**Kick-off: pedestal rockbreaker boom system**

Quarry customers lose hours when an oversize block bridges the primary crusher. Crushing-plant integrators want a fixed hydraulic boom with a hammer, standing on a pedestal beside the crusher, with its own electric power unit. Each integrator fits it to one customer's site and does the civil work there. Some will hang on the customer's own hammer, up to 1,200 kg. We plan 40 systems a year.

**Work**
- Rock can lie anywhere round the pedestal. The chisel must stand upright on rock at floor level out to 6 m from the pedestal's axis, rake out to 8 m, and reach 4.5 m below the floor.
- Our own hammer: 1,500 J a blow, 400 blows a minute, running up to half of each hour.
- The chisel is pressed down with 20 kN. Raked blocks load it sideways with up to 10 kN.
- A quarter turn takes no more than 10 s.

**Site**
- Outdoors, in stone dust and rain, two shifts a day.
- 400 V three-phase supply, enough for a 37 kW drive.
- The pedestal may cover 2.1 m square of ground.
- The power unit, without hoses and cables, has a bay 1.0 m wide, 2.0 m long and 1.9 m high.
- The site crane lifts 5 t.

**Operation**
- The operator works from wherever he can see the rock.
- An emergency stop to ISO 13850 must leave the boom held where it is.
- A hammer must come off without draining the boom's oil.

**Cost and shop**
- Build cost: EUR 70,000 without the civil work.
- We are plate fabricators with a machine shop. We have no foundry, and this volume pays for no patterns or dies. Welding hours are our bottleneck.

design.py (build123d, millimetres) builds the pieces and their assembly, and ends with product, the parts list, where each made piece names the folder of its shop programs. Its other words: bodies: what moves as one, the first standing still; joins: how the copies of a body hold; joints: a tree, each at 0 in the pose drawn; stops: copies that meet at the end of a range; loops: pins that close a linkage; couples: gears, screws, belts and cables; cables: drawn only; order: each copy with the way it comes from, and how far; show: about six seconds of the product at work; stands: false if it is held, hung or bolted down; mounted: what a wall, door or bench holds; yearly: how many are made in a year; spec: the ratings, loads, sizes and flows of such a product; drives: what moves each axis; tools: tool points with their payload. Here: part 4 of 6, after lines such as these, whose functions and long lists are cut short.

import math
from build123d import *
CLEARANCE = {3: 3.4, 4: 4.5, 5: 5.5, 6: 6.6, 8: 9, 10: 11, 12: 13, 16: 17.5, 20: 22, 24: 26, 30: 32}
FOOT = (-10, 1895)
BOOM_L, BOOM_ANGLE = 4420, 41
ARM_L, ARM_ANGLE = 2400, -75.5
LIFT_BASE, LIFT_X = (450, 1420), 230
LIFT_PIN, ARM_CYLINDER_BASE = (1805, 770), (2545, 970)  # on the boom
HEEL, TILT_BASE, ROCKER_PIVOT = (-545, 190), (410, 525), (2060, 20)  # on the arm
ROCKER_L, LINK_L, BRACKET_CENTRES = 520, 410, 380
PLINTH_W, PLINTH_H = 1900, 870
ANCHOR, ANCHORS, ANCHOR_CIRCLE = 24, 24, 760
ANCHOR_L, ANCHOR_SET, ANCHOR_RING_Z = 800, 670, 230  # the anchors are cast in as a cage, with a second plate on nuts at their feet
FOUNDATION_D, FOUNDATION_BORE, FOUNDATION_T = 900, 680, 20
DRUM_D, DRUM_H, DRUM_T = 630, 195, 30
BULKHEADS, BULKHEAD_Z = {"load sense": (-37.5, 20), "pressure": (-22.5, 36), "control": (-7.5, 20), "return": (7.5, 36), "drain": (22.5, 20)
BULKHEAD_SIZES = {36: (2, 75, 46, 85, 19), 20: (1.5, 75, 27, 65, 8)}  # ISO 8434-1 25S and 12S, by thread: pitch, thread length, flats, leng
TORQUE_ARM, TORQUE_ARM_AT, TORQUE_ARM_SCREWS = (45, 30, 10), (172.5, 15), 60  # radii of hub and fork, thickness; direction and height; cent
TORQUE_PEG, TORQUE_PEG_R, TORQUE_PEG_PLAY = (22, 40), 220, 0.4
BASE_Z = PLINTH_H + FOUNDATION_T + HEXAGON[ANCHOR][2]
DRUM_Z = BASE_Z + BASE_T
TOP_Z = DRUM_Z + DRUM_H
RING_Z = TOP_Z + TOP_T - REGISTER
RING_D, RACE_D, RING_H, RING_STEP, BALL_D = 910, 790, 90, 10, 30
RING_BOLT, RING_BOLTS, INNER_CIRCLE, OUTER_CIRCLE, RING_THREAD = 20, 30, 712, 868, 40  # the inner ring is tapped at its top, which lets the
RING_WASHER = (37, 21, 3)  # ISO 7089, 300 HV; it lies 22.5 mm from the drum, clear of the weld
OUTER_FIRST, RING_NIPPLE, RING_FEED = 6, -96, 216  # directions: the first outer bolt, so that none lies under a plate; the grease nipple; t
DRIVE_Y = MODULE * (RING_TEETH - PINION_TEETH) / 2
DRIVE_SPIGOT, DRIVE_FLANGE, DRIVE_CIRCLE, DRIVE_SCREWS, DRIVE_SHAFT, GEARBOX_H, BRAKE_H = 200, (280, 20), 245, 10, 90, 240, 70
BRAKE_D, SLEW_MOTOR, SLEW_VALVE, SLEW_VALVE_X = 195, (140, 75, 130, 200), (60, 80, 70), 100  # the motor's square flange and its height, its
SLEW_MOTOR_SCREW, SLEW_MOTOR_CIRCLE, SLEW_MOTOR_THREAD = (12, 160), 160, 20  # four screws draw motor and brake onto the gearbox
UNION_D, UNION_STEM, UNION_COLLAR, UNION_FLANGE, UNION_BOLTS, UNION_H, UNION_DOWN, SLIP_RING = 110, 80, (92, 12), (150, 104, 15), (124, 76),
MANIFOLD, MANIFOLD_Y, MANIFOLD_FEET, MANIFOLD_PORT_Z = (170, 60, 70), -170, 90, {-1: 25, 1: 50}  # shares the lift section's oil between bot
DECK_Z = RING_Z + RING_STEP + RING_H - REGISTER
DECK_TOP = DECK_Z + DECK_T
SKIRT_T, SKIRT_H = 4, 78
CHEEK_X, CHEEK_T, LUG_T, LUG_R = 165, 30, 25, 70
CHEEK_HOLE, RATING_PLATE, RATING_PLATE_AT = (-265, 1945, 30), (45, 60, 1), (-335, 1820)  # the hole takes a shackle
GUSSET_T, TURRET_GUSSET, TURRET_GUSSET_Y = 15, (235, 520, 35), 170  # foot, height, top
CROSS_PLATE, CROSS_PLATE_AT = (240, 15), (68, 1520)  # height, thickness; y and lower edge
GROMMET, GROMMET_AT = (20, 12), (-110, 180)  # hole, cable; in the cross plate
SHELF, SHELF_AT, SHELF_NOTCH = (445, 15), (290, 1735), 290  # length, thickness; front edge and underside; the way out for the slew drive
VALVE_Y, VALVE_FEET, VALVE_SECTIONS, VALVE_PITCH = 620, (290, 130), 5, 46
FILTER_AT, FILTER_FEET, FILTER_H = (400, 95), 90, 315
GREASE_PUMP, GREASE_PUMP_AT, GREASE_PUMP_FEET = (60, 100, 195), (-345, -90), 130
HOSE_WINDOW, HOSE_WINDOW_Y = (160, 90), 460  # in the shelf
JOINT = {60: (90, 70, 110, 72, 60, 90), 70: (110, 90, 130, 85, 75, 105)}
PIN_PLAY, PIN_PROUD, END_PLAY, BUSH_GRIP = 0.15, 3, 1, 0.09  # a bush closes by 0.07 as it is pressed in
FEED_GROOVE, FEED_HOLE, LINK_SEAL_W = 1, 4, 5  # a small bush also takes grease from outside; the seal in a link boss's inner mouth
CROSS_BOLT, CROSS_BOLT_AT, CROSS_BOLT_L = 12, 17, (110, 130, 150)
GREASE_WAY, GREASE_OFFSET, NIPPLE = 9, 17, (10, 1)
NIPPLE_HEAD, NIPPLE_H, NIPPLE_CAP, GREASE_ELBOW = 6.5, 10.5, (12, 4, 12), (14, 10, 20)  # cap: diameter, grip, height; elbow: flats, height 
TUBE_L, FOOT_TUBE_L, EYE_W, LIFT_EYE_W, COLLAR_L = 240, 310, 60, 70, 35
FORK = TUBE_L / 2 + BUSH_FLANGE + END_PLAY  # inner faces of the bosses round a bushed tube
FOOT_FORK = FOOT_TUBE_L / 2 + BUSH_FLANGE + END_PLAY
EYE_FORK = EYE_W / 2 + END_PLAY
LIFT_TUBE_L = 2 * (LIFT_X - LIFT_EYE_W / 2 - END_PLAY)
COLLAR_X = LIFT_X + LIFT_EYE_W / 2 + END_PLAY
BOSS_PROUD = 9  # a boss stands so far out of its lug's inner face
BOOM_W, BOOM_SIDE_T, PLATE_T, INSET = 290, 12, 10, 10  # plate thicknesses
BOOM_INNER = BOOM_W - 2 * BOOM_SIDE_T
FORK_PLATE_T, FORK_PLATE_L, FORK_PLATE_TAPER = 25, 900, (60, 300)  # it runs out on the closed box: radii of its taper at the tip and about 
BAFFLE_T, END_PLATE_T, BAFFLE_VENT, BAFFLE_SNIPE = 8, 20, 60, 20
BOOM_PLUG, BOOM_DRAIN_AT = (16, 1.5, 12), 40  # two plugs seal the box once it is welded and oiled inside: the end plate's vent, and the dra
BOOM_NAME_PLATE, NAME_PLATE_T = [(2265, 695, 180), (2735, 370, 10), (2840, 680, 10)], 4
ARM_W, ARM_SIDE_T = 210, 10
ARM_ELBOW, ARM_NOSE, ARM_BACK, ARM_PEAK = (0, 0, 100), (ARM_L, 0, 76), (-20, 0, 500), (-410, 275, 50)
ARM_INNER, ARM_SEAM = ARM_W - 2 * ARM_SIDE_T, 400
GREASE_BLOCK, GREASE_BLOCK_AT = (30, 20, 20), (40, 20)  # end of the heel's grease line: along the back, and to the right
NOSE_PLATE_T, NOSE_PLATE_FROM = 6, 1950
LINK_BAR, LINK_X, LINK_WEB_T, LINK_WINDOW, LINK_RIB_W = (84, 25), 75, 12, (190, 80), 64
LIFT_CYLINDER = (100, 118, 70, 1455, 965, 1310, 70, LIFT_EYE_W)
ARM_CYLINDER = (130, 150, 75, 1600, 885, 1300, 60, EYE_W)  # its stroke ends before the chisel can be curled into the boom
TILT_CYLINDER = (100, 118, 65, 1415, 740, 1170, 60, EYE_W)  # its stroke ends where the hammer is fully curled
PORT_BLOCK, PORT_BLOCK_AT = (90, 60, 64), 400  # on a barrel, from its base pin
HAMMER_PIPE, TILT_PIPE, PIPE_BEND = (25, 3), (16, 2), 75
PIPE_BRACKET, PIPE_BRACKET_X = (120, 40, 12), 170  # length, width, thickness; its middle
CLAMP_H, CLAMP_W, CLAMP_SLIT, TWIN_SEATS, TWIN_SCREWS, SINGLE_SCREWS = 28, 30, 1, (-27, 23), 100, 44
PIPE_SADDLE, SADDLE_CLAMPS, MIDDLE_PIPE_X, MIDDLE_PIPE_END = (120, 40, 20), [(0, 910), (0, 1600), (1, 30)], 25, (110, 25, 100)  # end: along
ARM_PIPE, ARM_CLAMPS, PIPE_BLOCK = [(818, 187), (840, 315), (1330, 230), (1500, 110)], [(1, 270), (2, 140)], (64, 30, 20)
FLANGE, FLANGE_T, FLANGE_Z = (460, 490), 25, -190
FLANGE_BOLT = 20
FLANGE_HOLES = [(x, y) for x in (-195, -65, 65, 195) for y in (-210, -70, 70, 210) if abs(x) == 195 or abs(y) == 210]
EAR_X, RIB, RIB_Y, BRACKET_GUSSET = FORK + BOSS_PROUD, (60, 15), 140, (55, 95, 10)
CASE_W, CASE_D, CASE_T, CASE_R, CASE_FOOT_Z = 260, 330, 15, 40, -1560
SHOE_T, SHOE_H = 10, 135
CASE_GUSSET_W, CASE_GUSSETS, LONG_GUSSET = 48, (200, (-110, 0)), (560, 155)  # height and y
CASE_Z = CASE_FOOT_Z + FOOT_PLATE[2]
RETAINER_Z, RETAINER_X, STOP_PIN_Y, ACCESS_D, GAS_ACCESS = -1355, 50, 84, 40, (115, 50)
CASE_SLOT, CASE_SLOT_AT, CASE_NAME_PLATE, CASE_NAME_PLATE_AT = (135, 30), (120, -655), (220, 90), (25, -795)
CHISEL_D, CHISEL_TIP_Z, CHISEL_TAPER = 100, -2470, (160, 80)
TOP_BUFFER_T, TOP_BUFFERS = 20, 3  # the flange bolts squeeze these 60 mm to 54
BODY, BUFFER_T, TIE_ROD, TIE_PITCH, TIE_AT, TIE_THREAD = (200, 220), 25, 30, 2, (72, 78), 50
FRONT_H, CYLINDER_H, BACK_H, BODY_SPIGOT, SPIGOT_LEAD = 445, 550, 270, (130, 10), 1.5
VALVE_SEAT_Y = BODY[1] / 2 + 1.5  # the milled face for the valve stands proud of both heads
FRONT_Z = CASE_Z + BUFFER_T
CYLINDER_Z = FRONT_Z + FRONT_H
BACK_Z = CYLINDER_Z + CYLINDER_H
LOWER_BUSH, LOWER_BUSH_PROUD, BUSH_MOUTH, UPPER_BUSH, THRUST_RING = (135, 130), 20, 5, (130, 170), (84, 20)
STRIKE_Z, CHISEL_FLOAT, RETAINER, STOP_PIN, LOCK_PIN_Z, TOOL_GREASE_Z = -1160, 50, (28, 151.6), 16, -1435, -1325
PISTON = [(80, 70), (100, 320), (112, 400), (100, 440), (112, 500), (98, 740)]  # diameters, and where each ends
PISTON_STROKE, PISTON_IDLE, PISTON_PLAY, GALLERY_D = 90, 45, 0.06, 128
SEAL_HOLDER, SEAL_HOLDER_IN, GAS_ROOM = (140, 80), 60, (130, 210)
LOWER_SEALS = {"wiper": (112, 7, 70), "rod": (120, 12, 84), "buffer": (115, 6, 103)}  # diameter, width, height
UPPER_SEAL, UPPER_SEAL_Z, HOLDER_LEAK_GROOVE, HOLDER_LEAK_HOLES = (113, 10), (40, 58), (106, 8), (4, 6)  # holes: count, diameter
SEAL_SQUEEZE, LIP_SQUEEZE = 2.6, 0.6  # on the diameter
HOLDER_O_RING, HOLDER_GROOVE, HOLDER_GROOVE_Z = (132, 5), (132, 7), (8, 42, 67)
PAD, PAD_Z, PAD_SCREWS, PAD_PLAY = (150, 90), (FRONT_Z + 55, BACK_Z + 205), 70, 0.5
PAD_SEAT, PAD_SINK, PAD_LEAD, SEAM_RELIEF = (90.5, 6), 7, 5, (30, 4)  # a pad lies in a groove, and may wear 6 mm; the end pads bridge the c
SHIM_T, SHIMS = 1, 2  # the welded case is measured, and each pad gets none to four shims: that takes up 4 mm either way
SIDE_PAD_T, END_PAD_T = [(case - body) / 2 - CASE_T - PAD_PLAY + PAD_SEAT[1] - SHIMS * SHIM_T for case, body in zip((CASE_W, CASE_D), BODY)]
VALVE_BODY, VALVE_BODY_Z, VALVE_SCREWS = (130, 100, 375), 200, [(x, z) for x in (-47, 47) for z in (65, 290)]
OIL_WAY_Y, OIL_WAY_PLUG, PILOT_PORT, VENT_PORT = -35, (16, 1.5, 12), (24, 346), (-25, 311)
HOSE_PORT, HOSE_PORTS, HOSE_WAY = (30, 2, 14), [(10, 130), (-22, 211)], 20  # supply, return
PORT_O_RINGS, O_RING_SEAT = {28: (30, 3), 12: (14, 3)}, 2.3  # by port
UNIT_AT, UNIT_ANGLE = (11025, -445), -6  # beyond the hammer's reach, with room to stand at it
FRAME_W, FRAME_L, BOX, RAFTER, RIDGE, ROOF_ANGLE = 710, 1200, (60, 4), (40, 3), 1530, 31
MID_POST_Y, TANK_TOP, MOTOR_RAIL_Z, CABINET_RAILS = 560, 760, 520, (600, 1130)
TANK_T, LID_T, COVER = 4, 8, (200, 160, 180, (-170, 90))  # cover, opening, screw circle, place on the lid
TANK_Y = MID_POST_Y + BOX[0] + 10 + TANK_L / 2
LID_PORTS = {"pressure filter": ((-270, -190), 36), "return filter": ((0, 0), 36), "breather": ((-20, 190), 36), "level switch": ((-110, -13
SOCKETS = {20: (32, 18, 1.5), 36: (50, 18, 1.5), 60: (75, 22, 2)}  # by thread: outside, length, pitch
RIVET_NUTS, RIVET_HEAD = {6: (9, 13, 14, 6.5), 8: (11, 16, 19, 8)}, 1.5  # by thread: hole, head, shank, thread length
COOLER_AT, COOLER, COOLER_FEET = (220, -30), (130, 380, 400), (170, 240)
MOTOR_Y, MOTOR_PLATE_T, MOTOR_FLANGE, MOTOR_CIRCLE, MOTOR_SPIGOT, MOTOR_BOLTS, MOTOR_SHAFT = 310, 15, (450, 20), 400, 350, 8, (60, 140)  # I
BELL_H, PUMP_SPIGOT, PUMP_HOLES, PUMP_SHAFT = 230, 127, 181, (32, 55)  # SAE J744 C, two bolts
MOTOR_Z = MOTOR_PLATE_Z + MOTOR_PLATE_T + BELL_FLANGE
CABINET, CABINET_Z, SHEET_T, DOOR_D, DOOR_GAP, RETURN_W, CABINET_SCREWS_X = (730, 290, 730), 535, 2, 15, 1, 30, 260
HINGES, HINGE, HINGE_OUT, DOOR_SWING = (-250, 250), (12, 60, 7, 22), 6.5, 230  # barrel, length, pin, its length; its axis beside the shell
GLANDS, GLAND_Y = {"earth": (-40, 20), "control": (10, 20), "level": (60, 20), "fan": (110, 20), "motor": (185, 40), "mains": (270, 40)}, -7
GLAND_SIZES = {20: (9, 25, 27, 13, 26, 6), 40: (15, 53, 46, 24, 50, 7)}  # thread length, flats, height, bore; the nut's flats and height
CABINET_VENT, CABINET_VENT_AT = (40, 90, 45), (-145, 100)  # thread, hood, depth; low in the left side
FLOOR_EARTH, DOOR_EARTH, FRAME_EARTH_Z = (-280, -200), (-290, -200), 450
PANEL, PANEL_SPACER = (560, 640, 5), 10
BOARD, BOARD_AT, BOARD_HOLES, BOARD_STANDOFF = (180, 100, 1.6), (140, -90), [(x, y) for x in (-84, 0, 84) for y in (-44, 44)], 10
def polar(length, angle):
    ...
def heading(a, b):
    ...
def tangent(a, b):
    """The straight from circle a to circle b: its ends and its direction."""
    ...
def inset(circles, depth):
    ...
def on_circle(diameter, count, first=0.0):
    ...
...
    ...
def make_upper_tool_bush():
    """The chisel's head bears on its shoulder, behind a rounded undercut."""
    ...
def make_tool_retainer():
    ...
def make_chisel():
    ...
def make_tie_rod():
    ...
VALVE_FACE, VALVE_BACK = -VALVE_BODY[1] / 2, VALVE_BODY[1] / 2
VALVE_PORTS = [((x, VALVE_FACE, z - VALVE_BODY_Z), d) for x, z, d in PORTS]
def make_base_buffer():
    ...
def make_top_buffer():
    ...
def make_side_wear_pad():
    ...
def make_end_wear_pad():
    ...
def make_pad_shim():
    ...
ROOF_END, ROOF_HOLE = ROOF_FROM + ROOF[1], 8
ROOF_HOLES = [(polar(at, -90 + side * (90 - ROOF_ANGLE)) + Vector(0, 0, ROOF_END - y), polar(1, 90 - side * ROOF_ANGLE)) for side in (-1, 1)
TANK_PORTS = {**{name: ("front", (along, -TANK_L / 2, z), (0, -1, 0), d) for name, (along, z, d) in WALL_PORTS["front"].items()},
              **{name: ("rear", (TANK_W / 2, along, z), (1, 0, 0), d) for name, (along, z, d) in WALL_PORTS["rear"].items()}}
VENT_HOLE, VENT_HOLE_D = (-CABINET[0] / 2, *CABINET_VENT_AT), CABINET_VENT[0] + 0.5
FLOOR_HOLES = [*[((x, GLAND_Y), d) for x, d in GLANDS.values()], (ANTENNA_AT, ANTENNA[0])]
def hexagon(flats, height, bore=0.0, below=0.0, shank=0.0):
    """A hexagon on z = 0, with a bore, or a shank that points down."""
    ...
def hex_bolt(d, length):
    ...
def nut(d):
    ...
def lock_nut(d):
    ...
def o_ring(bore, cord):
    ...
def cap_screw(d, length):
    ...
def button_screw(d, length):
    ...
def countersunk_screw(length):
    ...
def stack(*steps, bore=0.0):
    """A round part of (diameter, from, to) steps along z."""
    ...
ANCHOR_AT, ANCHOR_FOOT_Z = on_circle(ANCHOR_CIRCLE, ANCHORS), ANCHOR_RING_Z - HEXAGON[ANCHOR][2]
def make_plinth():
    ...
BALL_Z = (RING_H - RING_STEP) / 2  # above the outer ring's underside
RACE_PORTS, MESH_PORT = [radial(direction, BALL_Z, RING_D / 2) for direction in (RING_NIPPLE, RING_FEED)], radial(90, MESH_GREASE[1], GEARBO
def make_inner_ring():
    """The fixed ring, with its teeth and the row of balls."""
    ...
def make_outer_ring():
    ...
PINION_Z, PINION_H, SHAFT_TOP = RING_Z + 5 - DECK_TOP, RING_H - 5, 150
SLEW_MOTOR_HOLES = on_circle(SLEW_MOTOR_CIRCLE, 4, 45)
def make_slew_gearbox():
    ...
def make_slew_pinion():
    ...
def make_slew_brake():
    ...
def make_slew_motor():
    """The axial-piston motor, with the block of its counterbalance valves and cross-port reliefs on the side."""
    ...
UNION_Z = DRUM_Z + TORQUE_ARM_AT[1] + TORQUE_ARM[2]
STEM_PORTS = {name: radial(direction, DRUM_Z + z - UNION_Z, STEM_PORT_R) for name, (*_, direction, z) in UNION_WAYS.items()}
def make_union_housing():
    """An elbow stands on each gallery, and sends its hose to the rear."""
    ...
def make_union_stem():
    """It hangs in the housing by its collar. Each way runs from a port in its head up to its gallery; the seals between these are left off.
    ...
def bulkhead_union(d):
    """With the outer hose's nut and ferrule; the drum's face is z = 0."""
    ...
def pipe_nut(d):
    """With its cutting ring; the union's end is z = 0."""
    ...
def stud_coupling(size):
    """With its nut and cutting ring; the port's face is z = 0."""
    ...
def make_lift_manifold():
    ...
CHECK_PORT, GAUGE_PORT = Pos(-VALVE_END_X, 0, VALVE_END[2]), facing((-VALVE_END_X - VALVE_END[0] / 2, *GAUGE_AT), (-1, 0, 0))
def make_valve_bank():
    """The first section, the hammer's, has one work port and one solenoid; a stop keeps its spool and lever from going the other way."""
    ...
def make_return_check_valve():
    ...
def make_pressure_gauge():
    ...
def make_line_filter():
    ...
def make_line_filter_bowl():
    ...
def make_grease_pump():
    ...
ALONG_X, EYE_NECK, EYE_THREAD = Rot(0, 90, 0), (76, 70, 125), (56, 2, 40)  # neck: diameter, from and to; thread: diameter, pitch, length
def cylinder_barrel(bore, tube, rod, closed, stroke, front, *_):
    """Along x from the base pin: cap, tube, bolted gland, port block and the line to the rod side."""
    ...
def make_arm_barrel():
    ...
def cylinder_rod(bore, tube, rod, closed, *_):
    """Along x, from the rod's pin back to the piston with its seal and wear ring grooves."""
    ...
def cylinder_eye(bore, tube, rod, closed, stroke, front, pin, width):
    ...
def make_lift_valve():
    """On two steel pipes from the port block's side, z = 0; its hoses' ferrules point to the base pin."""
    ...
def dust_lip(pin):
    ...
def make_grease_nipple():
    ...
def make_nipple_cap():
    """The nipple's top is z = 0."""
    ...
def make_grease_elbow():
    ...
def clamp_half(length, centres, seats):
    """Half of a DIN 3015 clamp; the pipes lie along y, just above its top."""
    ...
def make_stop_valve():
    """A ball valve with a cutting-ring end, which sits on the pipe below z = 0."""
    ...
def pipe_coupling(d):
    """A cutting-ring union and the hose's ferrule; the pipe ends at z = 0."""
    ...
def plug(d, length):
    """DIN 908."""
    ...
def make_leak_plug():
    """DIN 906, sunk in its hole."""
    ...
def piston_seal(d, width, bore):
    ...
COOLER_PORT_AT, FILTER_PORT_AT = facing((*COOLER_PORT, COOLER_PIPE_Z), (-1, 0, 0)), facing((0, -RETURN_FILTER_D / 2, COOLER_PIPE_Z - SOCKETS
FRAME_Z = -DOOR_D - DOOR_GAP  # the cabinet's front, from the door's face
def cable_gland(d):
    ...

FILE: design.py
def make_cabinet_vent():
    """A filter vent whose hood is open below, toward -y."""
    d, hood, depth = CABINET_VENT
    with BuildPart() as vent:
        Box(hood, hood, depth, align=UP)
        chamfer(vent.edges().group_by(Axis.Z)[-1].sort_by(Axis.Y)[-1], depth / 2)
        offset(amount=-3, openings=vent.faces().sort_by(Axis.Y)[0])
        Cylinder(d / 2, GLAND_SIZES[d][0], align=DOWN)
        add(stack((d - 8, -GLAND_SIZES[d][0], 1)), mode=Mode.SUBTRACT)
        with GridLocations(0, 5, 1, 5):
            Box(22, 2, 6, mode=Mode.SUBTRACT)
    return vent.part


def weld_socket(d):
    return stack((SOCKETS[d][0], -SOCKETS[d][1], 0), bore=d)


EARTH_STUD, EARTH_LUG = (6, 16, 2), (12, 1.5, 18)  # thread, length, flange; ring, thickness, reach


def make_earth_lug():
    d, thickness, reach = EARTH_LUG
    with BuildPart() as ring:
        Cylinder(d / 2, thickness, align=UP)
        Box(reach, 6, thickness, align=(Align.MIN, Align.CENTER, Align.MIN))
        with Locations((reach, 0, 0)):  # the crimp
            Box(9, 6, 5, align=(Align.MAX, Align.CENTER, Align.MIN))
        Hole(CLEARANCE[EARTH_STUD[0]] / 2)
    return ring.part


def make_grease_block():
    with BuildPart() as block:
        Box(*GREASE_BLOCK, align=UP)
        with Locations((0, 0, GREASE_BLOCK[2])):
            Cylinder(NIPPLE[0] / 2, 10, align=DOWN, mode=Mode.SUBTRACT)
        with Locations(Location((0, 0, GREASE_BLOCK[2] / 2), (0, -90, 0))):
            Cylinder(2, GREASE_BLOCK[0], align=UP, mode=Mode.SUBTRACT)
    return block.part


EDGE_GUARD = 3


def make_shelf_edge_guard():
    with BuildPart() as guard:
        with BuildSketch():
            RectangleRounded(*HOSE_WINDOW, 15)
            offset(amount=-EDGE_GUARD, mode=Mode.SUBTRACT)
        extrude(amount=SHELF[1])
    return guard.part


def make_board_standoff():
    with BuildPart() as standoff:
        add(hexagon(5.5, BOARD_STANDOFF, below=5, shank=3))
        with Locations((0, 0, BOARD_STANDOFF)):
            Cylinder(1.5, 7, align=DOWN, mode=Mode.SUBTRACT)
    return standoff.part


# ================================================================ frames of the assembly
SIDE = Location(Plane((0, 0, 0), x_dir=(0, -1, 0), z_dir=(-1, 0, 0)))  # the boom's plane; z points to the left
FLIP = Rot(180, 0, 0)


def at(point, angle=90.0, x=0.0):
    return SIDE * Location((*tuple(point)[:2], -x), (0, 0, angle))


def world(point, x=0.0):
    return [x, -tuple(point)[0], tuple(point)[1]]


def pair(frame, inner, thickness):
    """Two like plates, left and right."""
    return [frame * Pos(0, 0, inner), frame * Pos(0, 0, -inner - thickness)]


def across(frame, width):
    return frame * Pos(0, 0, -width / 2)


def outward(frames, distance):
    """For each frame, a place to the left and one to the right, with z pointing outward."""
    return [frame * turn * Pos(0, 0, distance) for frame in frames for turn in (Location(), FLIP)]


def upright(origin, x_dir):
    """A place for a plate that stands up: its y is up."""
    return Location(Plane(origin, x_dir=x_dir, z_dir=Vector(x_dir).cross(Vector(0, 0, 1))))


BOOM_AT, ARM_AT, ROCKER_AT, LINK_AT = at(FOOT, BOOM_ANGLE), at(ELBOW, ARM_ANGLE), at(ROCKER_PIN, ROCKER_ANGLE), at(LINK_PIN, LINK_ANGLE)
HAMMER_AT = Pos(world(NOSE + Vector(BRACKET_CENTRES / 2, 0)))
UNIT = Location((*UNIT_AT, 0), (0, 0, UNIT_ANGLE))
LID = UNIT * Pos(0, TANK_Y, TANK_TOP)
CABINET_MIDDLE = CABINET_Z + CABINET[2] / 2
CABINET_AT = UNIT * Pos(0, -RIVET_HEAD, 0)
DOOR = CABINET_AT * upright((0, FRAME_Z - CABINET[1], CABINET_MIDDLE), (1, 0, 0))
BACK_WALL = CABINET_AT * upright((0, -SHEET_T, CABINET_MIDDLE), (1, 0, 0))
PANEL_FACE = BACK_WALL * Pos(0, 0, PANEL_SPACER + PANEL[2])
VALVE_BODY_AT = HAMMER_AT * Pos(0, VALVE_SEAT_Y - VALVE_FACE, CYLINDER_Z + VALVE_BODY_Z)
ROOF_AT = UNIT * upright((0, ROOF_END, RIDGE), (1, 0, 0))
TANK_WALLS = [UNIT * Location((0, TANK_Y, BOX[0] + TANK_T), (0, 0, turn)) for turn in (0, 180)]

PUMP_AT = UNIT * Pos(0, MOTOR_Y, MOTOR_Z - BELL_H)
HINGES_AT = [CABINET_AT * Pos(-CABINET[0] / 2 - HINGE_OUT, -CABINET[1], CABINET_MIDDLE + z) for z in HINGES]
EARTHS = [CABINET_AT * Pos(*FLOOR_EARTH, CABINET_Z + SHEET_T), DOOR * Pos(*DOOR_EARTH, -SHEET_T) * FLIP, UNIT * facing((BOX[0] / 2 - POST_X, FRAME_ENDS[0], FRAME_EARTH_Z), (1, 0, 0))]
_, BACK_START, BACK_ANGLE = tangent(*inset([ARM_NOSE, ARM_BACK], INSET))
GREASE_BLOCK_PLACE = ARM_AT * Location(Plane(BACK_START - polar(GREASE_BLOCK_AT[0], BACK_ANGLE) - Vector(0, 0, GREASE_BLOCK_AT[1]), x_dir=-polar(1, BACK_ANGLE), z_dir=polar(1, BACK_ANGLE - 90)))

# Pins: lift bases, arm cylinder's base, heel, tilt cylinder's base; rocker pivot, nose; knee, link pin
CYLINDER_PINS = [at(LIFT_BASE, x=-LIFT_X), at(LIFT_BASE, x=LIFT_X) * FLIP, at(on_boom(ARM_CYLINDER_BASE)), at(on_arm(HEEL)), at(on_arm(TILT_BASE))]
ARM_PINS, LINK_PINS = [at(ROCKER_PIN), at(NOSE)], [at(KNEE), at(LINK_PIN)]
PIN_PLACES = {"cylinder pin": CYLINDER_PINS, "arm pin": ARM_PINS, "link pin": LINK_PINS, "foot pin": [at(FOOT)], "elbow pin": [at(ELBOW)], "lift pin": [at(on_boom(LIFT_PIN), 0)]}
# Cylinders: sizes, base pin, rod pin, x
CYLINDERS = {"left lift": (LIFT_CYLINDER, LIFT_BASE, on_boom(LIFT_PIN), -LIFT_X), "right lift": (LIFT_CYLINDER, LIFT_BASE, on_boom(LIFT_PIN), LIFT_X),
             "arm": (ARM_CYLINDER, on_boom(ARM_CYLINDER_BASE), on_arm(HEEL), 0), "tilt": (TILT_CYLINDER, on_arm(TILT_BASE), KNEE, 0)}


def cylinder_at(name, rod=False):
    _, base, tip, x = CYLINDERS[name]
    return at(tip if rod else base, heading(base, tip), x) * (FLIP if x else Location())


def pins_at(name):
    return [frame * FLIP * Pos(0, 0, -PINS[name][1] / 2) for frame in PIN_PLACES[name]]


def cross_bolts(name, outside, hole=0, turn=90):
    """Where the heads of a pin's cross bolts bear, or with turn -90 their nuts."""
    return [place * Pos(0, 0, PINS[name][2][hole]) * Rot(0, turn, 0) * Pos(0, 0, outside / 2) for place in pins_at(name)]


def locks(turn):
    """The cross bolts' places by length: through small bosses, large bosses and collars, and the lift tube."""
    return ([p for name in ("cylinder pin", "arm pin", "link pin") for hole in range(len(PINS[name][2])) for p in cross_bolts(name, JOINT[60][0], hole, turn)],
            [p for name, hole in (("foot pin", 0), ("elbow pin", 0), ("lift pin", 0), ("lift pin", 2)) for p in cross_bolts(name, JOINT[70][0], hole, turn)],
            cross_bolts("lift pin", JOINT[70][2], 1, turn))


SMALL_BUSHES = outward([*ARM_PINS, *LINK_PINS], FORK - END_PLAY)
LARGE_BUSHES = outward([at(FOOT)], FOOT_FORK - END_PLAY) + outward([at(ELBOW)], FORK - END_PLAY)
LINK_BOSSES = outward([at(KNEE, LINK_ANGLE - 60)], EYE_FORK)
LINK_TUBE = across(at(LINK_PIN, LINK_ANGLE - 80), TUBE_L)
NIPPLES = [*[place * facing((0, GREASE_OFFSET, z), (0, 0, out)) for name in ("foot pin", "elbow pin", "arm pin") for place in pins_at(name) for z, out in ((0, -1), (PINS[name][1], 1))],
           *[place * facing((JOINT[60][2] / 2, 0, SLEEVES[name][4]), (1, 0, 0)) for name, places in (("link boss", LINK_BOSSES), ("link tube", [LINK_TUBE])) for place in places],
           HAMMER_AT * facing((0, BODY[1] / 2, TOOL_GREASE_Z), (0, 1, 0)), GREASE_BLOCK_PLACE * Pos(0, 0, GREASE_BLOCK[2]), radial(RING_NIPPLE, RING_Z + RING_STEP + BALL_Z, RING_D / 2)]
# Pipe brackets, left then right at each station: x points outward, z away from the boom
BRACKETS = [BOOM_AT * Location(Plane(point + Vector(0, 0, side * PIPE_BRACKET_X), x_dir=(0, 0, side), z_dir=polar(1, angle + 90))) for point, angle in BOOM_STATIONS for side in (1, -1)]
PIPE_BLOCKS = [ARM_AT * Location(Plane(point + Vector(0, 0, side * ARM_W / 2), x_dir=polar(1, angle + 90), z_dir=(0, 0, side))) for point, angle in ARM_STATIONS for side in (1, -1)]
SADDLES = [BOOM_AT * Location(Plane(start + polar(along, angle), x_dir=(0, 0, 1), z_dir=polar(1, angle + 90))) for half, along in SADDLE_CLAMPS for start, angle in [boom_back(half, -INSET)]]
CLAMP_TOP = 2 * CLAMP_H + CLAMP_SLIT
PIPE_X = [PIPE_BRACKET_X + x for x in TWIN_SEATS]  # tilt pipe, hammer pipe


def pipe_end(frame, points, x, last):
    """The end of a pipe, left and right, with z pointing out of it and x to the outside."""
    end, before = (points[-1], points[-2]) if last else points[:2]
    return [frame * Location(Plane(Vector(end) + Vector(0, 0, side * x), x_dir=(0, 0, side), z_dir=Vector(end) - Vector(before))) for side in (1, -1)]


def pads_at(ends, shims=SHIMS):
    return [HAMMER_AT * Location(Plane(n * (BODY[ends] / 2 - PAD_SEAT[1] + shims * SHIM_T) + Vector(0, 0, z), x_dir=(n.Y, n.X, 0), z_dir=n)) for z in PAD_Z for n in BODY_FACES[2 * ends:2 * ends + 2]]


def gussets_at(ys):
    return [HAMMER_AT * Location(Plane((side * CASE_W / 2, y, FLANGE_Z - FLANGE_T), x_dir=(side, 0, 0), z_dir=(0, side, 0))) * Pos(0, 0, -GUSSET_T / 2) for y in ys for side in (-1, 1)]


def lying(x, y, z, along):
    """A rail of the power unit's frame, by the middle of its first end's underside; along is "x" or "y"."""
    return UNIT * Location(Plane((x, y, z + BOX[0] / 2), x_dir=(0, -1, 0) if along == "x" else (1, 0, 0), z_dir=(1, 0, 0) if along == "x" else (0, 1, 0)))


def on(frame, points, z=0.0, turn=Location()):
    return [frame * Pos(x, y, z) * turn for x, y in points]


def each(part, places):
    return [place * part for place in places]


BASE, DRIVE, SHELF_TOP = Location(), Pos(0, DRIVE_Y, DECK_TOP), SHELF_AT[1] + SHELF[1]
SIDES = (-1, 1)
CROSS_PLATE_PLACE = across(upright((0, *CROSS_PLATE_AT), (1, 0, 0)), CROSS_PLATE[1])
GROMMET_PLACE = CROSS_PLATE_PLACE * Pos(GROMMET_AT)
LARGE_COUPLINGS = [*[p for last in (0, 1) for p in pipe_end(BOOM_AT, BOOM_PIPE, PIPE_X[1], last)], *pipe_end(ARM_AT, ARM_PIPE, ARM_PIPE_X, 0)]
SMALL_COUPLINGS = [p for run, x in ((BOOM_TILT_PIPE, PIPE_X[0]), (BOOM_ARM_PIPE, MIDDLE_PIPE_X)) for last in (0, 1) for p in pipe_end(BOOM_AT, run, x, last)]
STOP_VALVES = pipe_end(ARM_AT, ARM_PIPE, ARM_PIPE_X, 1)
HOSE_ADAPTERS, (PILOT_PLUG_AT, VENT_PLUG_AT), VALVE_SCREWS_AT = [[VALVE_BODY_AT * facing((x, VALVE_BACK, z), (0, 1, 0)) for x, z in holes] for holes in (HOSE_PORTS, (PILOT_PORT, VENT_PORT), VALVE_SCREWS)]
PORT_SEALS = {size: [VALVE_BODY_AT * facing(at, (0, 1, 0)) * Pos(0, 0, O_RING_SEAT / 2) for at, d in VALVE_PORTS if d == size] for size in PORT_O_RINGS}
LARGE_PORT, SMALL_PORT = PORT_O_RINGS
LEAK_PLUG_AT, CROSS_PLUG_AT = [HAMMER_AT * Pos(0, 0, CYLINDER_Z) * facing(*mouth) for mouth in LEAK_MOUTHS]
LOWER_SEAL_AT = {name: HAMMER_AT * Pos(0, 0, CYLINDER_Z + z) for name, (_, _, z) in LOWER_SEALS.items()}
BULKHEAD_AT = {name: upright(polar(DRUM_D / 2, direction) + Vector(0, 0, DRUM_Z + BULKHEAD_Z), polar(1, direction + 90)) for name, (direction, _) in BULKHEADS.items()}
MAIN_WAYS, PILOT_WAYS = ("pressure", "return"), ("load sense", "drain")
LARGE_BULKHEADS, SMALL_BULKHEADS = [[BULKHEAD_AT[name] for name in names] for names in (MAIN_WAYS, PILOT_WAYS)]
DRUM_MAIN_PIPES = [Location((0, 0, DRUM_Z + BULKHEAD_Z), (0, 0, BULKHEADS[name][0])) * turn for name, turn in zip(MAIN_WAYS, (FLIP, Location()))]
DRUM_PILOT_PIPES = [upright((0, 0, DRUM_Z + BULKHEAD_Z), polar(1, BULKHEADS[name][0])) for name in PILOT_WAYS]
TORQUE_ARM_PLACE = Location((0, 0, DRUM_Z + TORQUE_ARM_AT[1]), (0, 0, TORQUE_ARM_AT[0]))
VALVE_BANK_AT = Pos(0, VALVE_Y, SHELF_TOP)
CHECK_VALVE_AT = VALVE_BANK_AT * CHECK_PORT * Rot(0, 0, 90)
# At the ball race, and at the slew gear
GREASE_ELBOWS = [Location(Plane(polar(RING_D / 2, RING_FEED) + Vector(0, 0, RING_Z + RING_STEP + BALL_Z), x_dir=(0, 0, 1), z_dir=polar(1, RING_FEED))), DRIVE * upright(MESH_PORT.position, (-1, 0, 0))]
EYE_NIPPLE = facing((0, 66, 0), (0, 1, 0))
NIPPLE_CAPS = [*[place * Pos(0, 0, NIPPLE_H) for place in NIPPLES[8:11]], *[frame * EYE_NIPPLE for frame in (cylinder_at("left lift"), cylinder_at("right lift"), cylinder_at("tilt", True))]]
SHIM_PLACES = [place for layer in range(SHIMS) for ends in (0, 1) for place in pads_at(ends, layer)]
END_PLATE_AT = across(BOOM_AT * boom_baffle("nose")[0] * Rot(90, 0, 0), END_PLATE_T)
BOOM_PLUGS = [END_PLATE_AT * FLIP, across(BOOM_AT, BOOM_INNER) * facing(*BOOM_DRAIN)]
VENT_AT = CABINET_AT * Pos(0, 0, CABINET_Z + SHEET_T) * upright(VENT_HOLE, (0, -1, 0))
DRUM_SCREWS_AT = [radial(direction, DRUM_Z + z, DRUM_COVER_R) for direction, z in DRUM_COVER_SCREWS]
LIFT_VALVES = [cylinder_at(name) * Pos(PORT_BLOCK_AT, LIFT_CYLINDER[1] / 2 + 25) * turn * Pos(0, 0, PORT_BLOCK[2] / 2) for name, turn in (("left lift", Location()), ("right lift", FLIP))]
ROOF_SCREW_PLACES = [ROOF_AT * facing(*hole) for hole in ROOF_HOLES]
# The mouth of each of the tank's sockets, and its thread
TANK_MOUTHS = {**{name: (TANK_WALLS[side == "rear"] * facing(at, out) * Pos(0, 0, SOCKETS[d][1]), d) for name, (side, at, out, d) in TANK_PORTS.items()},
               **{name: (LID * Pos(*at, SOCKETS[d][1]), d) for name, (at, d) in LID_PORTS.items()}}
MOUTH = {name: place for name, (place, _) in TANK_MOUTHS.items()}
LARGE_STUDS = [*[Pos(0, 0, UNION_Z) * STEM_PORTS[name] for name in MAIN_WAYS], MOUTH["return filter"] * FILTER_PORT_AT, LID * Pos(COOLER_AT) * COOLER_PORT_AT]
SMALL_STUDS = [Pos(0, 0, UNION_Z) * STEM_PORTS[name] for name in PILOT_WAYS]
GLANDS_AT = {name: CABINET_AT * Pos(x, GLAND_Y, CABINET_Z) * FLIP for name, (x, _) in GLANDS.items()}
SMALL_GLAND, LARGE_GLAND = GLAND_SIZES
SMALL_SOCKET, MIDDLE_SOCKET, LARGE_SOCKET = SOCKETS


def sockets(size):
    return each(weld_socket(size), [place for place, d in TANK_MOUTHS.values() if d == size])


def glands(size):
    return each(cable_gland(size), [GLANDS_AT[name] for name, (_, d) in GLANDS.items() if d == size])


def gland_nuts(size):
    return each(hexagon(*GLAND_SIZES[size][4:], size), on(CABINET_AT, [at for at, d in FLOOR_HOLES if d == size], CABINET_Z + SHEET_T))


if __name__ == "__main__":
    assembly = Compound(children=[
        Pos() * make_plinth(),  # Plinth-1
        *each(stack((ANCHOR, -ANCHOR_L, 0)), on(BASE, ANCHOR_AT, PLINTH_H - ANCHOR_SET + ANCHOR_L)),  # Anchor rod
        *each(make_foundation_plate(), [Pos(0, 0, PLINTH_H), Pos(0, 0, ANCHOR_RING_Z)]),  # Foundation plate
        *each(nut(ANCHOR), [p for z in (PLINTH_H + FOUNDATION_T, DRUM_Z, ANCHOR_FOOT_Z) for p in on(BASE, ANCHOR_AT, z)]),  # Anchor nut
        Pos(0, 0, BASE_Z) * make_base_flange(),  # Base flange-1
        Pos(0, 0, DRUM_Z) * make_drum(),  # Drum-1
        Pos(0, 0, TOP_Z) * make_top_flange(),  # Top flange-1
        TORQUE_ARM_PLACE * make_torque_arm(),  # Torque arm-1
        *each(hex_bolt(10, 25), on(TORQUE_ARM_PLACE, on_circle(TORQUE_ARM_SCREWS, 2), 0, FLIP)),  # Torque arm bolt
        Pos(polar(TORQUE_PEG_R, TORQUE_ARM_AT[0]) + Vector(0, 0, DRUM_Z)) * stack((TORQUE_PEG[0], 0, TORQUE_PEG[1])),  # Torque peg-1
        Pos(0, 0, DRUM_Z) * make_drum_cover(),  # Drum cover-1
        *each(button_screw(8, 20), DRUM_SCREWS_AT),  # Drum cover screw
        *each(bulkhead_union(LARGE_BULKHEAD), LARGE_BULKHEADS),  # Large bulkhead union
        *each(bulkhead_union(SMALL_BULKHEAD), SMALL_BULKHEADS),  # Small bulkhead union
        *each(make_drum_main_pipe(), DRUM_MAIN_PIPES),  # Drum main pipe
        *each(make_drum_pilot_pipe(), DRUM_PILOT_PIPES),  # Drum pilot pipe
        *each(pipe_nut(LARGE_BULKHEAD), [place * Pos(0, 0, -BULKHEAD_SIZES[LARGE_BULKHEAD][1]) for place in LARGE_BULKHEADS]),  # Large pipe nut
        *each(pipe_nut(SMALL_BULKHEAD), [place * Pos(0, 0, -BULKHEAD_SIZES[SMALL_BULKHEAD][1]) for place in SMALL_BULKHEADS]),  # Small pipe nut
        *each(stud_coupling(LARGE_BULKHEAD), LARGE_STUDS),  # Large stud coupling
        *each(stud_coupling(SMALL_BULKHEAD), SMALL_STUDS),  # Small stud coupling
        BULKHEAD_AT["control"] * cable_gland(SMALL_GLAND),  # Drum cable gland-1
        Pos(0, 0, RING_Z) * make_inner_ring(),  # Slewing bearing inner ring-1
        Pos(0, 0, RING_Z + RING_STEP) * make_outer_ring(),  # Slewing bearing outer ring-1
        *each(hex_bolt(RING_BOLT, 120), on(BASE, on_circle(INNER_CIRCLE, RING_BOLTS), TOP_Z - RING_WASHER[2], FLIP)),  # Inner ring bolt
        *each(stack((RING_WASHER[0], 0, RING_WASHER[2]), bore=RING_WASHER[1]), on(BASE, on_circle(INNER_CIRCLE, RING_BOLTS), TOP_Z, FLIP)),  # Ring washer
        *each(hex_bolt(RING_BOLT, 120), on(BASE, OUTER_BOLTS, RING_Z + RING_STEP, FLIP)),  # Outer ring bolt
        Pos(0, 0, DECK_Z) * make_deck(),  # Deck-1
        *each(make_cheek(), pair(at((0, DECK_TOP), 0), CHEEK_X, CHEEK_T)),  # Cheek
        *each(make_lift_lug(), pair(at((0, DECK_TOP), 0), LIFT_X + EYE_FORK + BOSS_PROUD, LUG_T)),  # Lift lug
        *each(make_turret_gusset(), [across(upright((side * (CHEEK_X + CHEEK_T), TURRET_GUSSET_Y, DECK_TOP), (side, 0, 0)), GUSSET_T) for side in SIDES]),  # Turret gusset
        CROSS_PLATE_PLACE * make_cross_plate(),  # Cross plate-1
        GROMMET_PLACE * stack((GROMMET[0], 0, CROSS_PLATE[1]), (GROMMET[0] + 1, -2, 0), (GROMMET[0] + 6, CROSS_PLATE[1], CROSS_PLATE[1] + 2), bore=GROMMET[1]),  # Cable grommet-1
        Pos(0, *SHELF_AT) * make_valve_shelf(),  # Valve shelf-1
        Pos(0, HOSE_WINDOW_Y, SHELF_AT[1]) * make_shelf_edge_guard(),  # Shelf edge guard-1
        *each(make_ear_skirt(), [Location((0, 0, DECK_Z), (0, 180, 0)), Pos(0, 0, DECK_Z - SKIRT_H)]),  # Ear skirt
        DRIVE * make_slew_gearbox(),  # Slew gearbox-1
        DRIVE * Pos(0, 0, PINION_Z) * make_slew_pinion(),  # Slew pinion-1
        DRIVE * Pos(0, 0, GEARBOX_H) * make_slew_brake(),  # Slew brake-1
        DRIVE * Pos(0, 0, GEARBOX_H + BRAKE_H) * make_slew_motor(),  # Slew motor-1
        *each(cap_screw(*SLEW_MOTOR_SCREW), on(DRIVE, SLEW_MOTOR_HOLES, GEARBOX_H + BRAKE_H + SLEW_MOTOR[1])),  # Slew motor screw
        *each(cap_screw(16, 50), on(DRIVE, on_circle(DRIVE_CIRCLE, DRIVE_SCREWS), DRIVE_FLANGE[1])),  # Drive screw
        Pos(0, 0, DECK_TOP) * make_union_housing(),  # Rotary union housing-1
        Pos(0, 0, UNION_Z) * make_union_stem(),  # Rotary union stem-1
        Pos(0, MANIFOLD_Y, DECK_TOP) * make_lift_manifold(),  # Lift manifold-1
        VALVE_BANK_AT * make_valve_bank(),  # Valve bank-1
        CHECK_VALVE_AT * make_return_check_valve(),  # Return check valve-1
        VALVE_BANK_AT * GAUGE_PORT * make_pressure_gauge(),  # Pressure gauge-1
        at(RATING_PLATE_AT, 0, -CHEEK_X - CHEEK_T) * Box(*RATING_PLATE, align=UP),  # Rating plate-1
        Pos(*FILTER_AT, DECK_TOP) * make_line_filter(),  # Line filter-1
        Pos(*FILTER_AT, DECK_TOP + FILTER_H) * make_line_filter_bowl(),  # Line filter bowl-1
        Pos(*GREASE_PUMP_AT, DECK_TOP) * make_grease_pump(),  # Grease pump-1
        *each(hex_bolt(10, 35), on(BASE, DECK_FEET, DECK_TOP + UNION_FLANGE[2]) + on(Pos(0, VALVE_Y), corners(*VALVE_FEET), SHELF_TOP + 20)),  # Turret bolt
        *each(make_small_boss(), outward(CYLINDER_PINS[:2], EYE_FORK)),  # Turret boss
        *each(make_small_boss(), outward(CYLINDER_PINS[2:], EYE_FORK) + outward([ARM_PINS[0], LINK_PINS[0]], FORK)),  # Small boss
        *each(make_small_boss(), outward([ARM_PINS[1], LINK_PINS[1]], FORK)),  # Bracket boss
        *each(make_large_boss(), outward([at(FOOT)], FOOT_FORK)),  # Foot boss
        *each(make_large_boss(), outward([at(ELBOW)], FORK)),  # Large boss
        *each(make_small_bush(), SMALL_BUSHES),  # Small bush
        *each(make_large_bush(), LARGE_BUSHES),  # Large bush
        *each(dust_lip(60), SMALL_BUSHES),  # Small dust seal
        *each(dust_lip(70), LARGE_BUSHES),  # Large dust seal
        *each(stack((JOINT[60][3] + 2 * LIP_SQUEEZE, SLEEVE_EDGE, SLEEVE_EDGE + LINK_SEAL_W), bore=60 - LIP_SQUEEZE), LINK_BOSSES),  # Link dust seal
        *each(make_cylinder_pin(), pins_at("cylinder pin")),  # Cylinder pin
        *each(make_arm_pin(), pins_at("arm pin")),  # Arm pin
        *each(make_link_pin(), pins_at("link pin")),  # Link pin
        *each(make_foot_pin(), pins_at("foot pin")),  # Foot pin
        *each(make_elbow_pin(), pins_at("elbow pin")),  # Elbow pin
        *each(make_lift_pin(), pins_at("lift pin")),  # Lift pin
        *each(make_lift_collar(), outward(PIN_PLACES["lift pin"], COLLAR_X)),  # Lift collar
        *each(hex_bolt(CROSS_BOLT, CROSS_BOLT_L[0]), locks(90)[0]),  # Short cross bolt
        *each(hex_bolt(CROSS_BOLT, CROSS_BOLT_L[1]), locks(90)[1]),  # Cross bolt
        *each(hex_bolt(CROSS_BOLT, CROSS_BOLT_L[2]), locks(90)[2]),  # Long cross bolt
        *each(lock_nut(CROSS_BOLT), sum(locks(-90), [])),  # Cross bolt nut
        *each(make_grease_nipple(), NIPPLES),  # Grease nipple
        *each(make_nipple_cap(), NIPPLE_CAPS),  # Nipple cap
        *each(make_grease_elbow(), GREASE_ELBOWS),  # Grease elbow
        *each(make_boom_side(), pair(BOOM_AT, BOOM_INNER / 2, BOOM_SIDE_T)),  # Boom side
        across(BOOM_AT, BOOM_INNER) * make_boom_top(),  # Boom top-1
        across(BOOM_AT, BOOM_INNER) * make_boom_bottom(),  # Boom bottom-1
        across(BOOM_AT * boom_baffle("foot")[0] * Rot(90, 0, 0), BAFFLE_T) * make_boom_foot_baffle(),  # Boom foot baffle-1
        across(BOOM_AT * boom_baffle("lower")[0] * Rot(90, 0, 0), BAFFLE_T) * make_boom_lower_baffle(),  # Boom lower baffle-1
        across(BOOM_AT * boom_baffle("lug")[0] * Rot(90, 0, 0), BAFFLE_T) * make_boom_lug_baffle(),  # Boom lug baffle-1
        across(BOOM_AT * boom_baffle("upper")[0] * Rot(90, 0, 0), BAFFLE_T) * make_boom_upper_baffle(),  # Boom upper baffle-1
        END_PLATE_AT * make_boom_end_plate(),  # Boom end plate-1
        *each(plug(BOOM_PLUG[0], BOOM_PLUG[2]), BOOM_PLUGS),  # Boom plug
        *each(make_boom_name_plate(), pair(BOOM_AT, BOOM_W / 2, NAME_PLATE_T)),  # Boom name plate
        *each(make_fork_plate(), pair(BOOM_AT, BOOM_W / 2, FORK_PLATE_T)),  # Fork plate
        *each(make_lift_pad(), outward(PIN_PLACES["lift pin"], BOOM_W / 2)),  # Lift pad
        *each(make_boom_lug(), pair(BOOM_AT, EYE_FORK + BOSS_PROUD, LUG_T)),  # Boom lug

        across(BOOM_AT, FOOT_TUBE_L) * make_foot_tube(),  # Foot tube-1
        across(PIN_PLACES["lift pin"][0] * FLIP, LIFT_TUBE_L) * make_lift_tube(),  # Lift tube-1
        *each(make_pipe_bracket(), BRACKETS),  # Pipe bracket
        *each(clamp_half(PIPE_BRACKET[0], TWIN_SCREWS, list(zip(TWIN_SEATS, (TILT_PIPE[0], HAMMER_PIPE[0])))), [p * Pos(0, 0, PIPE_BRACKET[2] + z) * turn for z, turn in ((0, Location()), (CLAMP_TOP, FLIP)) for p in BRACKETS]),  # Twin clamp half
        *each(make_boom_hammer_pipe(), pair(BOOM_AT, PIPE_X[1], 0)),  # Boom hammer pipe
        *each(make_boom_tilt_pipe(), pair(BOOM_AT, PIPE_X[0], 0)),  # Boom tilt pipe
        *each(make_pipe_saddle(), SADDLES),  # Pipe saddle
        *each(clamp_half(PIPE_SADDLE[0], TWIN_SCREWS, [(side * MIDDLE_PIPE_X, TILT_PIPE[0]) for side in SIDES]), [p * Pos(0, 0, PIPE_SADDLE[2] + z) * turn for z, turn in ((0, Location()), (CLAMP_TOP, FLIP)) for p in SADDLES]),  # Saddle clamp half
        *each(make_boom_arm_pipe(), pair(BOOM_AT, MIDDLE_PIPE_X, 0)),  # Boom arm pipe
        *each(make_arm_side(), pair(ARM_AT, ARM_INNER / 2, ARM_SIDE_T)),  # Arm side
        across(ARM_AT, ARM_INNER) * make_arm_back(),  # Arm back-1
        across(ARM_AT, ARM_INNER) * make_arm_belly(),  # Arm belly-1
        GREASE_BLOCK_PLACE * make_grease_block(),  # Grease block-1
        across(ARM_AT * heel_baffle()[0] * Rot(90, 0, 0), BAFFLE_T) * make_arm_heel_baffle(),  # Arm heel baffle-1
        across(ARM_AT * arm_baffle("lug")[0] * Rot(90, 0, 0), BAFFLE_T) * make_arm_lug_baffle(),  # Arm lug baffle-1
        across(ARM_AT * arm_baffle("upper")[0] * Rot(90, 0, 0), BAFFLE_T) * make_arm_upper_baffle(),  # Arm upper baffle-1
        across(ARM_AT * arm_baffle("lower")[0] * Rot(90, 0, 0), BAFFLE_T) * make_arm_lower_baffle(),  # Arm lower baffle-1
        *each(make_nose_plate(), pair(ARM_AT, ARM_W / 2, NOSE_PLATE_T)),  # Nose plate
        *each(make_heel_lug(), pair(ARM_AT, EYE_FORK + BOSS_PROUD, LUG_T)),  # Heel lug
        *each(make_tilt_lug(), pair(ARM_AT, EYE_FORK + BOSS_PROUD, LUG_T)),  # Tilt lug
        across(ARM_AT, TUBE_L) * make_elbow_tube(),  # Elbow tube-1
        *each(make_arm_tube(), [across(frame, TUBE_L) for frame in ARM_PINS]),  # Arm tube
        *each(make_pipe_block(), PIPE_BLOCKS),  # Pipe block
        *each(clamp_half(PIPE_BLOCK[0], SINGLE_SCREWS, [(0, HAMMER_PIPE[0])]), [p * Pos(0, 0, PIPE_BLOCK[2] + z) * turn for z, turn in ((0, Location()), (CLAMP_TOP, FLIP)) for p in PIPE_BLOCKS]),  # Clamp half
        *each(cap_screw(8, 70), [p * Pos(side * centres / 2, 0, block[2] + CLAMP_TOP) for places, centres, block in ((BRACKETS, TWIN_SCREWS, PIPE_BRACKET), (PIPE_BLOCKS, SINGLE_SCREWS, PIPE_BLOCK), (SADDLES, TWIN_SCREWS, PIPE_SADDLE))
                                 for p in places for side in SIDES]),  # Clamp screw
        *each(make_arm_pipe(), pair(ARM_AT, ARM_PIPE_X, 0)),  # Arm pipe
        *each(pipe_coupling(HAMMER_PIPE[0]), LARGE_COUPLINGS),  # Large pipe coupling
        *each(pipe_coupling(TILT_PIPE[0]), SMALL_COUPLINGS),  # Small pipe coupling
        *each(make_stop_valve(), STOP_VALVES),  # Stop valve
        *each(make_rocker(), pair(ROCKER_AT, EAR_X, LUG_T)),  # Rocker
        *each(make_link_bar(), pair(LINK_AT, LINK_X, LINK_BAR[1])),  # Link bar
        across(LINK_AT * Rot(90, 0, 0), LINK_WEB_T) * make_link_web(),  # Link web-1
        LINK_AT * Pos(LINK_WEB[1], 0) * ALONG_X * make_link_rib(),  # Link rib-1
        LINK_TUBE * make_link_tube(),  # Link tube-1
        *each(make_link_boss(), LINK_BOSSES),  # Link boss
        *each(cylinder_barrel(*LIFT_CYLINDER), [cylinder_at("left lift"), cylinder_at("right lift")]),  # Lift cylinder barrel
        *each(cylinder_rod(*LIFT_CYLINDER), [cylinder_at("left lift", True), cylinder_at("right lift", True)]),  # Lift cylinder rod
        *each(cylinder_eye(*LIFT_CYLINDER), [cylinder_at("left lift", True), cylinder_at("right lift", True)]),  # Lift cylinder eye
        *each(make_lift_valve(), LIFT_VALVES),  # Lift valve
        cylinder_at("arm") * make_arm_barrel(),  # Arm cylinder barrel-1
        cylinder_at("arm", True) * cylinder_rod(*ARM_CYLINDER),  # Arm cylinder rod-1
        cylinder_at("arm", True) * cylinder_eye(*ARM_CYLINDER),  # Arm cylinder eye-1
        cylinder_at("tilt") * cylinder_barrel(*TILT_CYLINDER),  # Tilt cylinder barrel-1
        cylinder_at("tilt", True) * cylinder_rod(*TILT_CYLINDER),  # Tilt cylinder rod-1
        cylinder_at("tilt", True) * cylinder_eye(*TILT_CYLINDER),  # Tilt cylinder eye-1
        HAMMER_AT * Pos(0, 0, FLANGE_Z) * make_bracket_plate(),  # Bracket plate-1
        *each(make_bracket_ear(), pair(HAMMER_AT * SIDE, EAR_X, LUG_T)),  # Bracket ear
        *each(make_bracket_rib(), [across(HAMMER_AT * upright((0, side * RIB_Y, FLANGE_Z + FLANGE_T), (1, 0, 0)), RIB[1]) for side in SIDES]),  # Bracket rib
        *each(make_bracket_gusset(), [across(HAMMER_AT * upright((side * (EAR_X + LUG_T), y, FLANGE_Z + FLANGE_T), (side, 0, 0)), GUSSET_T) for y in (-RIB_Y, RIB_Y) for side in SIDES]),  # Bracket gusset
        *each(hex_bolt(FLANGE_BOLT, 80), on(HAMMER_AT, FLANGE_HOLES, FLANGE_Z + FLANGE_T)),  # Flange bolt
        *each(lock_nut(FLANGE_BOLT), on(HAMMER_AT, FLANGE_HOLES, FLANGE_Z - FLANGE_T, FLIP)),  # Flange nut
        HAMMER_AT * Pos(0, 0, FLANGE_Z - FLANGE_T) * make_case_flange(),  # Case flange-1
        HAMMER_AT * Pos(0, 0, CASE_Z) * make_right_case_shell(),  # Right case shell-1
        HAMMER_AT * Pos(0, 0, CASE_Z) * make_left_case_shell(),  # Left case shell-1
        HAMMER_AT * upright((0, CASE_D / 2, CASE_Z), (1, 0, 0)) * make_case_back(),  # Case back-1
        HAMMER_AT * Pos(0, 0, CASE_FOOT_Z) * make_case_foot(),  # Case foot-1
        *each(make_wear_shoe(), [HAMMER_AT * Location((0, 0, CASE_Z + SHOE_H), (0, 180, 0)), HAMMER_AT * Pos(0, 0, CASE_Z)]),  # Wear shoe
        *each(make_case_gusset(), gussets_at(CASE_GUSSETS[1])),  # Case gusset
        *each(make_long_case_gusset(), gussets_at([LONG_GUSSET[1]])),  # Long case gusset
        *each(make_case_name_plate(), [HAMMER_AT * upright((side * CASE_W / 2, *CASE_NAME_PLATE_AT), (0, side, 0)) for side in SIDES]),  # Case name plate
        HAMMER_AT * Pos(0, 0, CASE_Z) * make_base_buffer(),  # Base buffer-1
        *each(make_top_buffer(), [HAMMER_AT * Pos(0, 0, (BACK_Z + BACK_H + FLANGE_Z) / 2 + (k - TOP_BUFFERS / 2) * TOP_BUFFER_T) for k in range(TOP_BUFFERS)]),  # Top buffer
        HAMMER_AT * Pos(0, 0, FRONT_Z) * make_front_head(),  # Front head-1
        HAMMER_AT * Pos(0, 0, CYLINDER_Z) * make_hammer_cylinder(),  # Hammer cylinder-1
        HAMMER_AT * Pos(0, 0, BACK_Z) * make_back_head(),  # Back head-1
        HAMMER_AT * Pos(0, 0, STRIKE_Z - PISTON_IDLE) * make_hammer_piston(),  # Hammer piston-1
        HAMMER_AT * Pos(0, 0, BACK_Z - SEAL_HOLDER_IN) * make_seal_holder(),  # Seal holder-1
        LOWER_SEAL_AT["wiper"] * piston_seal(*LOWER_SEALS["wiper"][:2], PISTON[1][0]),  # Piston wiper-1
        LOWER_SEAL_AT["rod"] * piston_seal(*LOWER_SEALS["rod"][:2], PISTON[1][0]),  # Lower piston seal-1
        LOWER_SEAL_AT["buffer"] * piston_seal(*LOWER_SEALS["buffer"][:2], PISTON[1][0]),  # Piston buffer seal-1
        LEAK_PLUG_AT * Pos(0, 0, -1) * make_leak_plug(),  # Leak way plug-1
        *each(piston_seal(*UPPER_SEAL, PISTON[-1][0]), [HAMMER_AT * Pos(0, 0, BACK_Z - SEAL_HOLDER_IN + z) for z in UPPER_SEAL_Z]),  # Upper piston seal
        *each(o_ring(*HOLDER_O_RING), [HAMMER_AT * Pos(0, 0, BACK_Z - SEAL_HOLDER_IN + z + HOLDER_GROOVE[1] / 2) for z in HOLDER_GROOVE_Z]),  # Holder O-ring
        *each(make_tie_rod(), on(HAMMER_AT, TIE_HOLES, CYLINDER_Z - TIE_THREAD)),  # Tie rod
        *each(nut(TIE_ROD), on(HAMMER_AT, TIE_HOLES, BACK_Z + BACK_H)),  # Tie rod nut
        HAMMER_AT * Pos(0, 0, FRONT_Z - LOWER_BUSH_PROUD) * make_lower_tool_bush(),  # Lower tool bush-1
        HAMMER_AT * Pos(0, 0, FRONT_Z + UPPER_BUSH_TOP - UPPER_BUSH[1]) * make_upper_tool_bush(),  # Upper tool bush-1
        HAMMER_AT * Pos(0, 0, CHISEL_TIP_Z) * make_chisel(),  # Chisel-1
        *each(make_tool_retainer(), [HAMMER_AT * Location(Plane((side * RETAINER_X, -RETAINER[1] / 2, RETAINER_Z), x_dir=(0, 0, 1), z_dir=(0, 1, 0))) for side in SIDES]),  # Tool retainer
        *each(stack((STOP_PIN, -BODY[0] / 2, BODY[0] / 2), bore=STOP_PIN - 6), [HAMMER_AT * Pos(0, 0, FRONT_Z) * facing(Vector(mouth) - Vector(n) * Vector(mouth).dot(Vector(n)), n) for mouth, n, _ in FRONT_CROSS_HOLES]),  # Stop pin
        *each(make_side_wear_pad(), pads_at(0)),  # Side wear pad
        *each(make_end_wear_pad(), pads_at(1)),  # End wear pad
        *each(make_pad_shim(), SHIM_PLACES),  # Pad shim
        *each(countersunk_screw(25), [p * Pos(side * PAD_SCREWS / 2, 0, SIDE_PAD_T - PAD_SINK) for p in pads_at(0) for side in SIDES]),  # Side pad screw
        *each(countersunk_screw(50), [p * Pos(side * PAD_SCREWS / 2, 0, END_PAD_T - PAD_SINK) for p in pads_at(1) for side in SIDES]),  # End pad screw
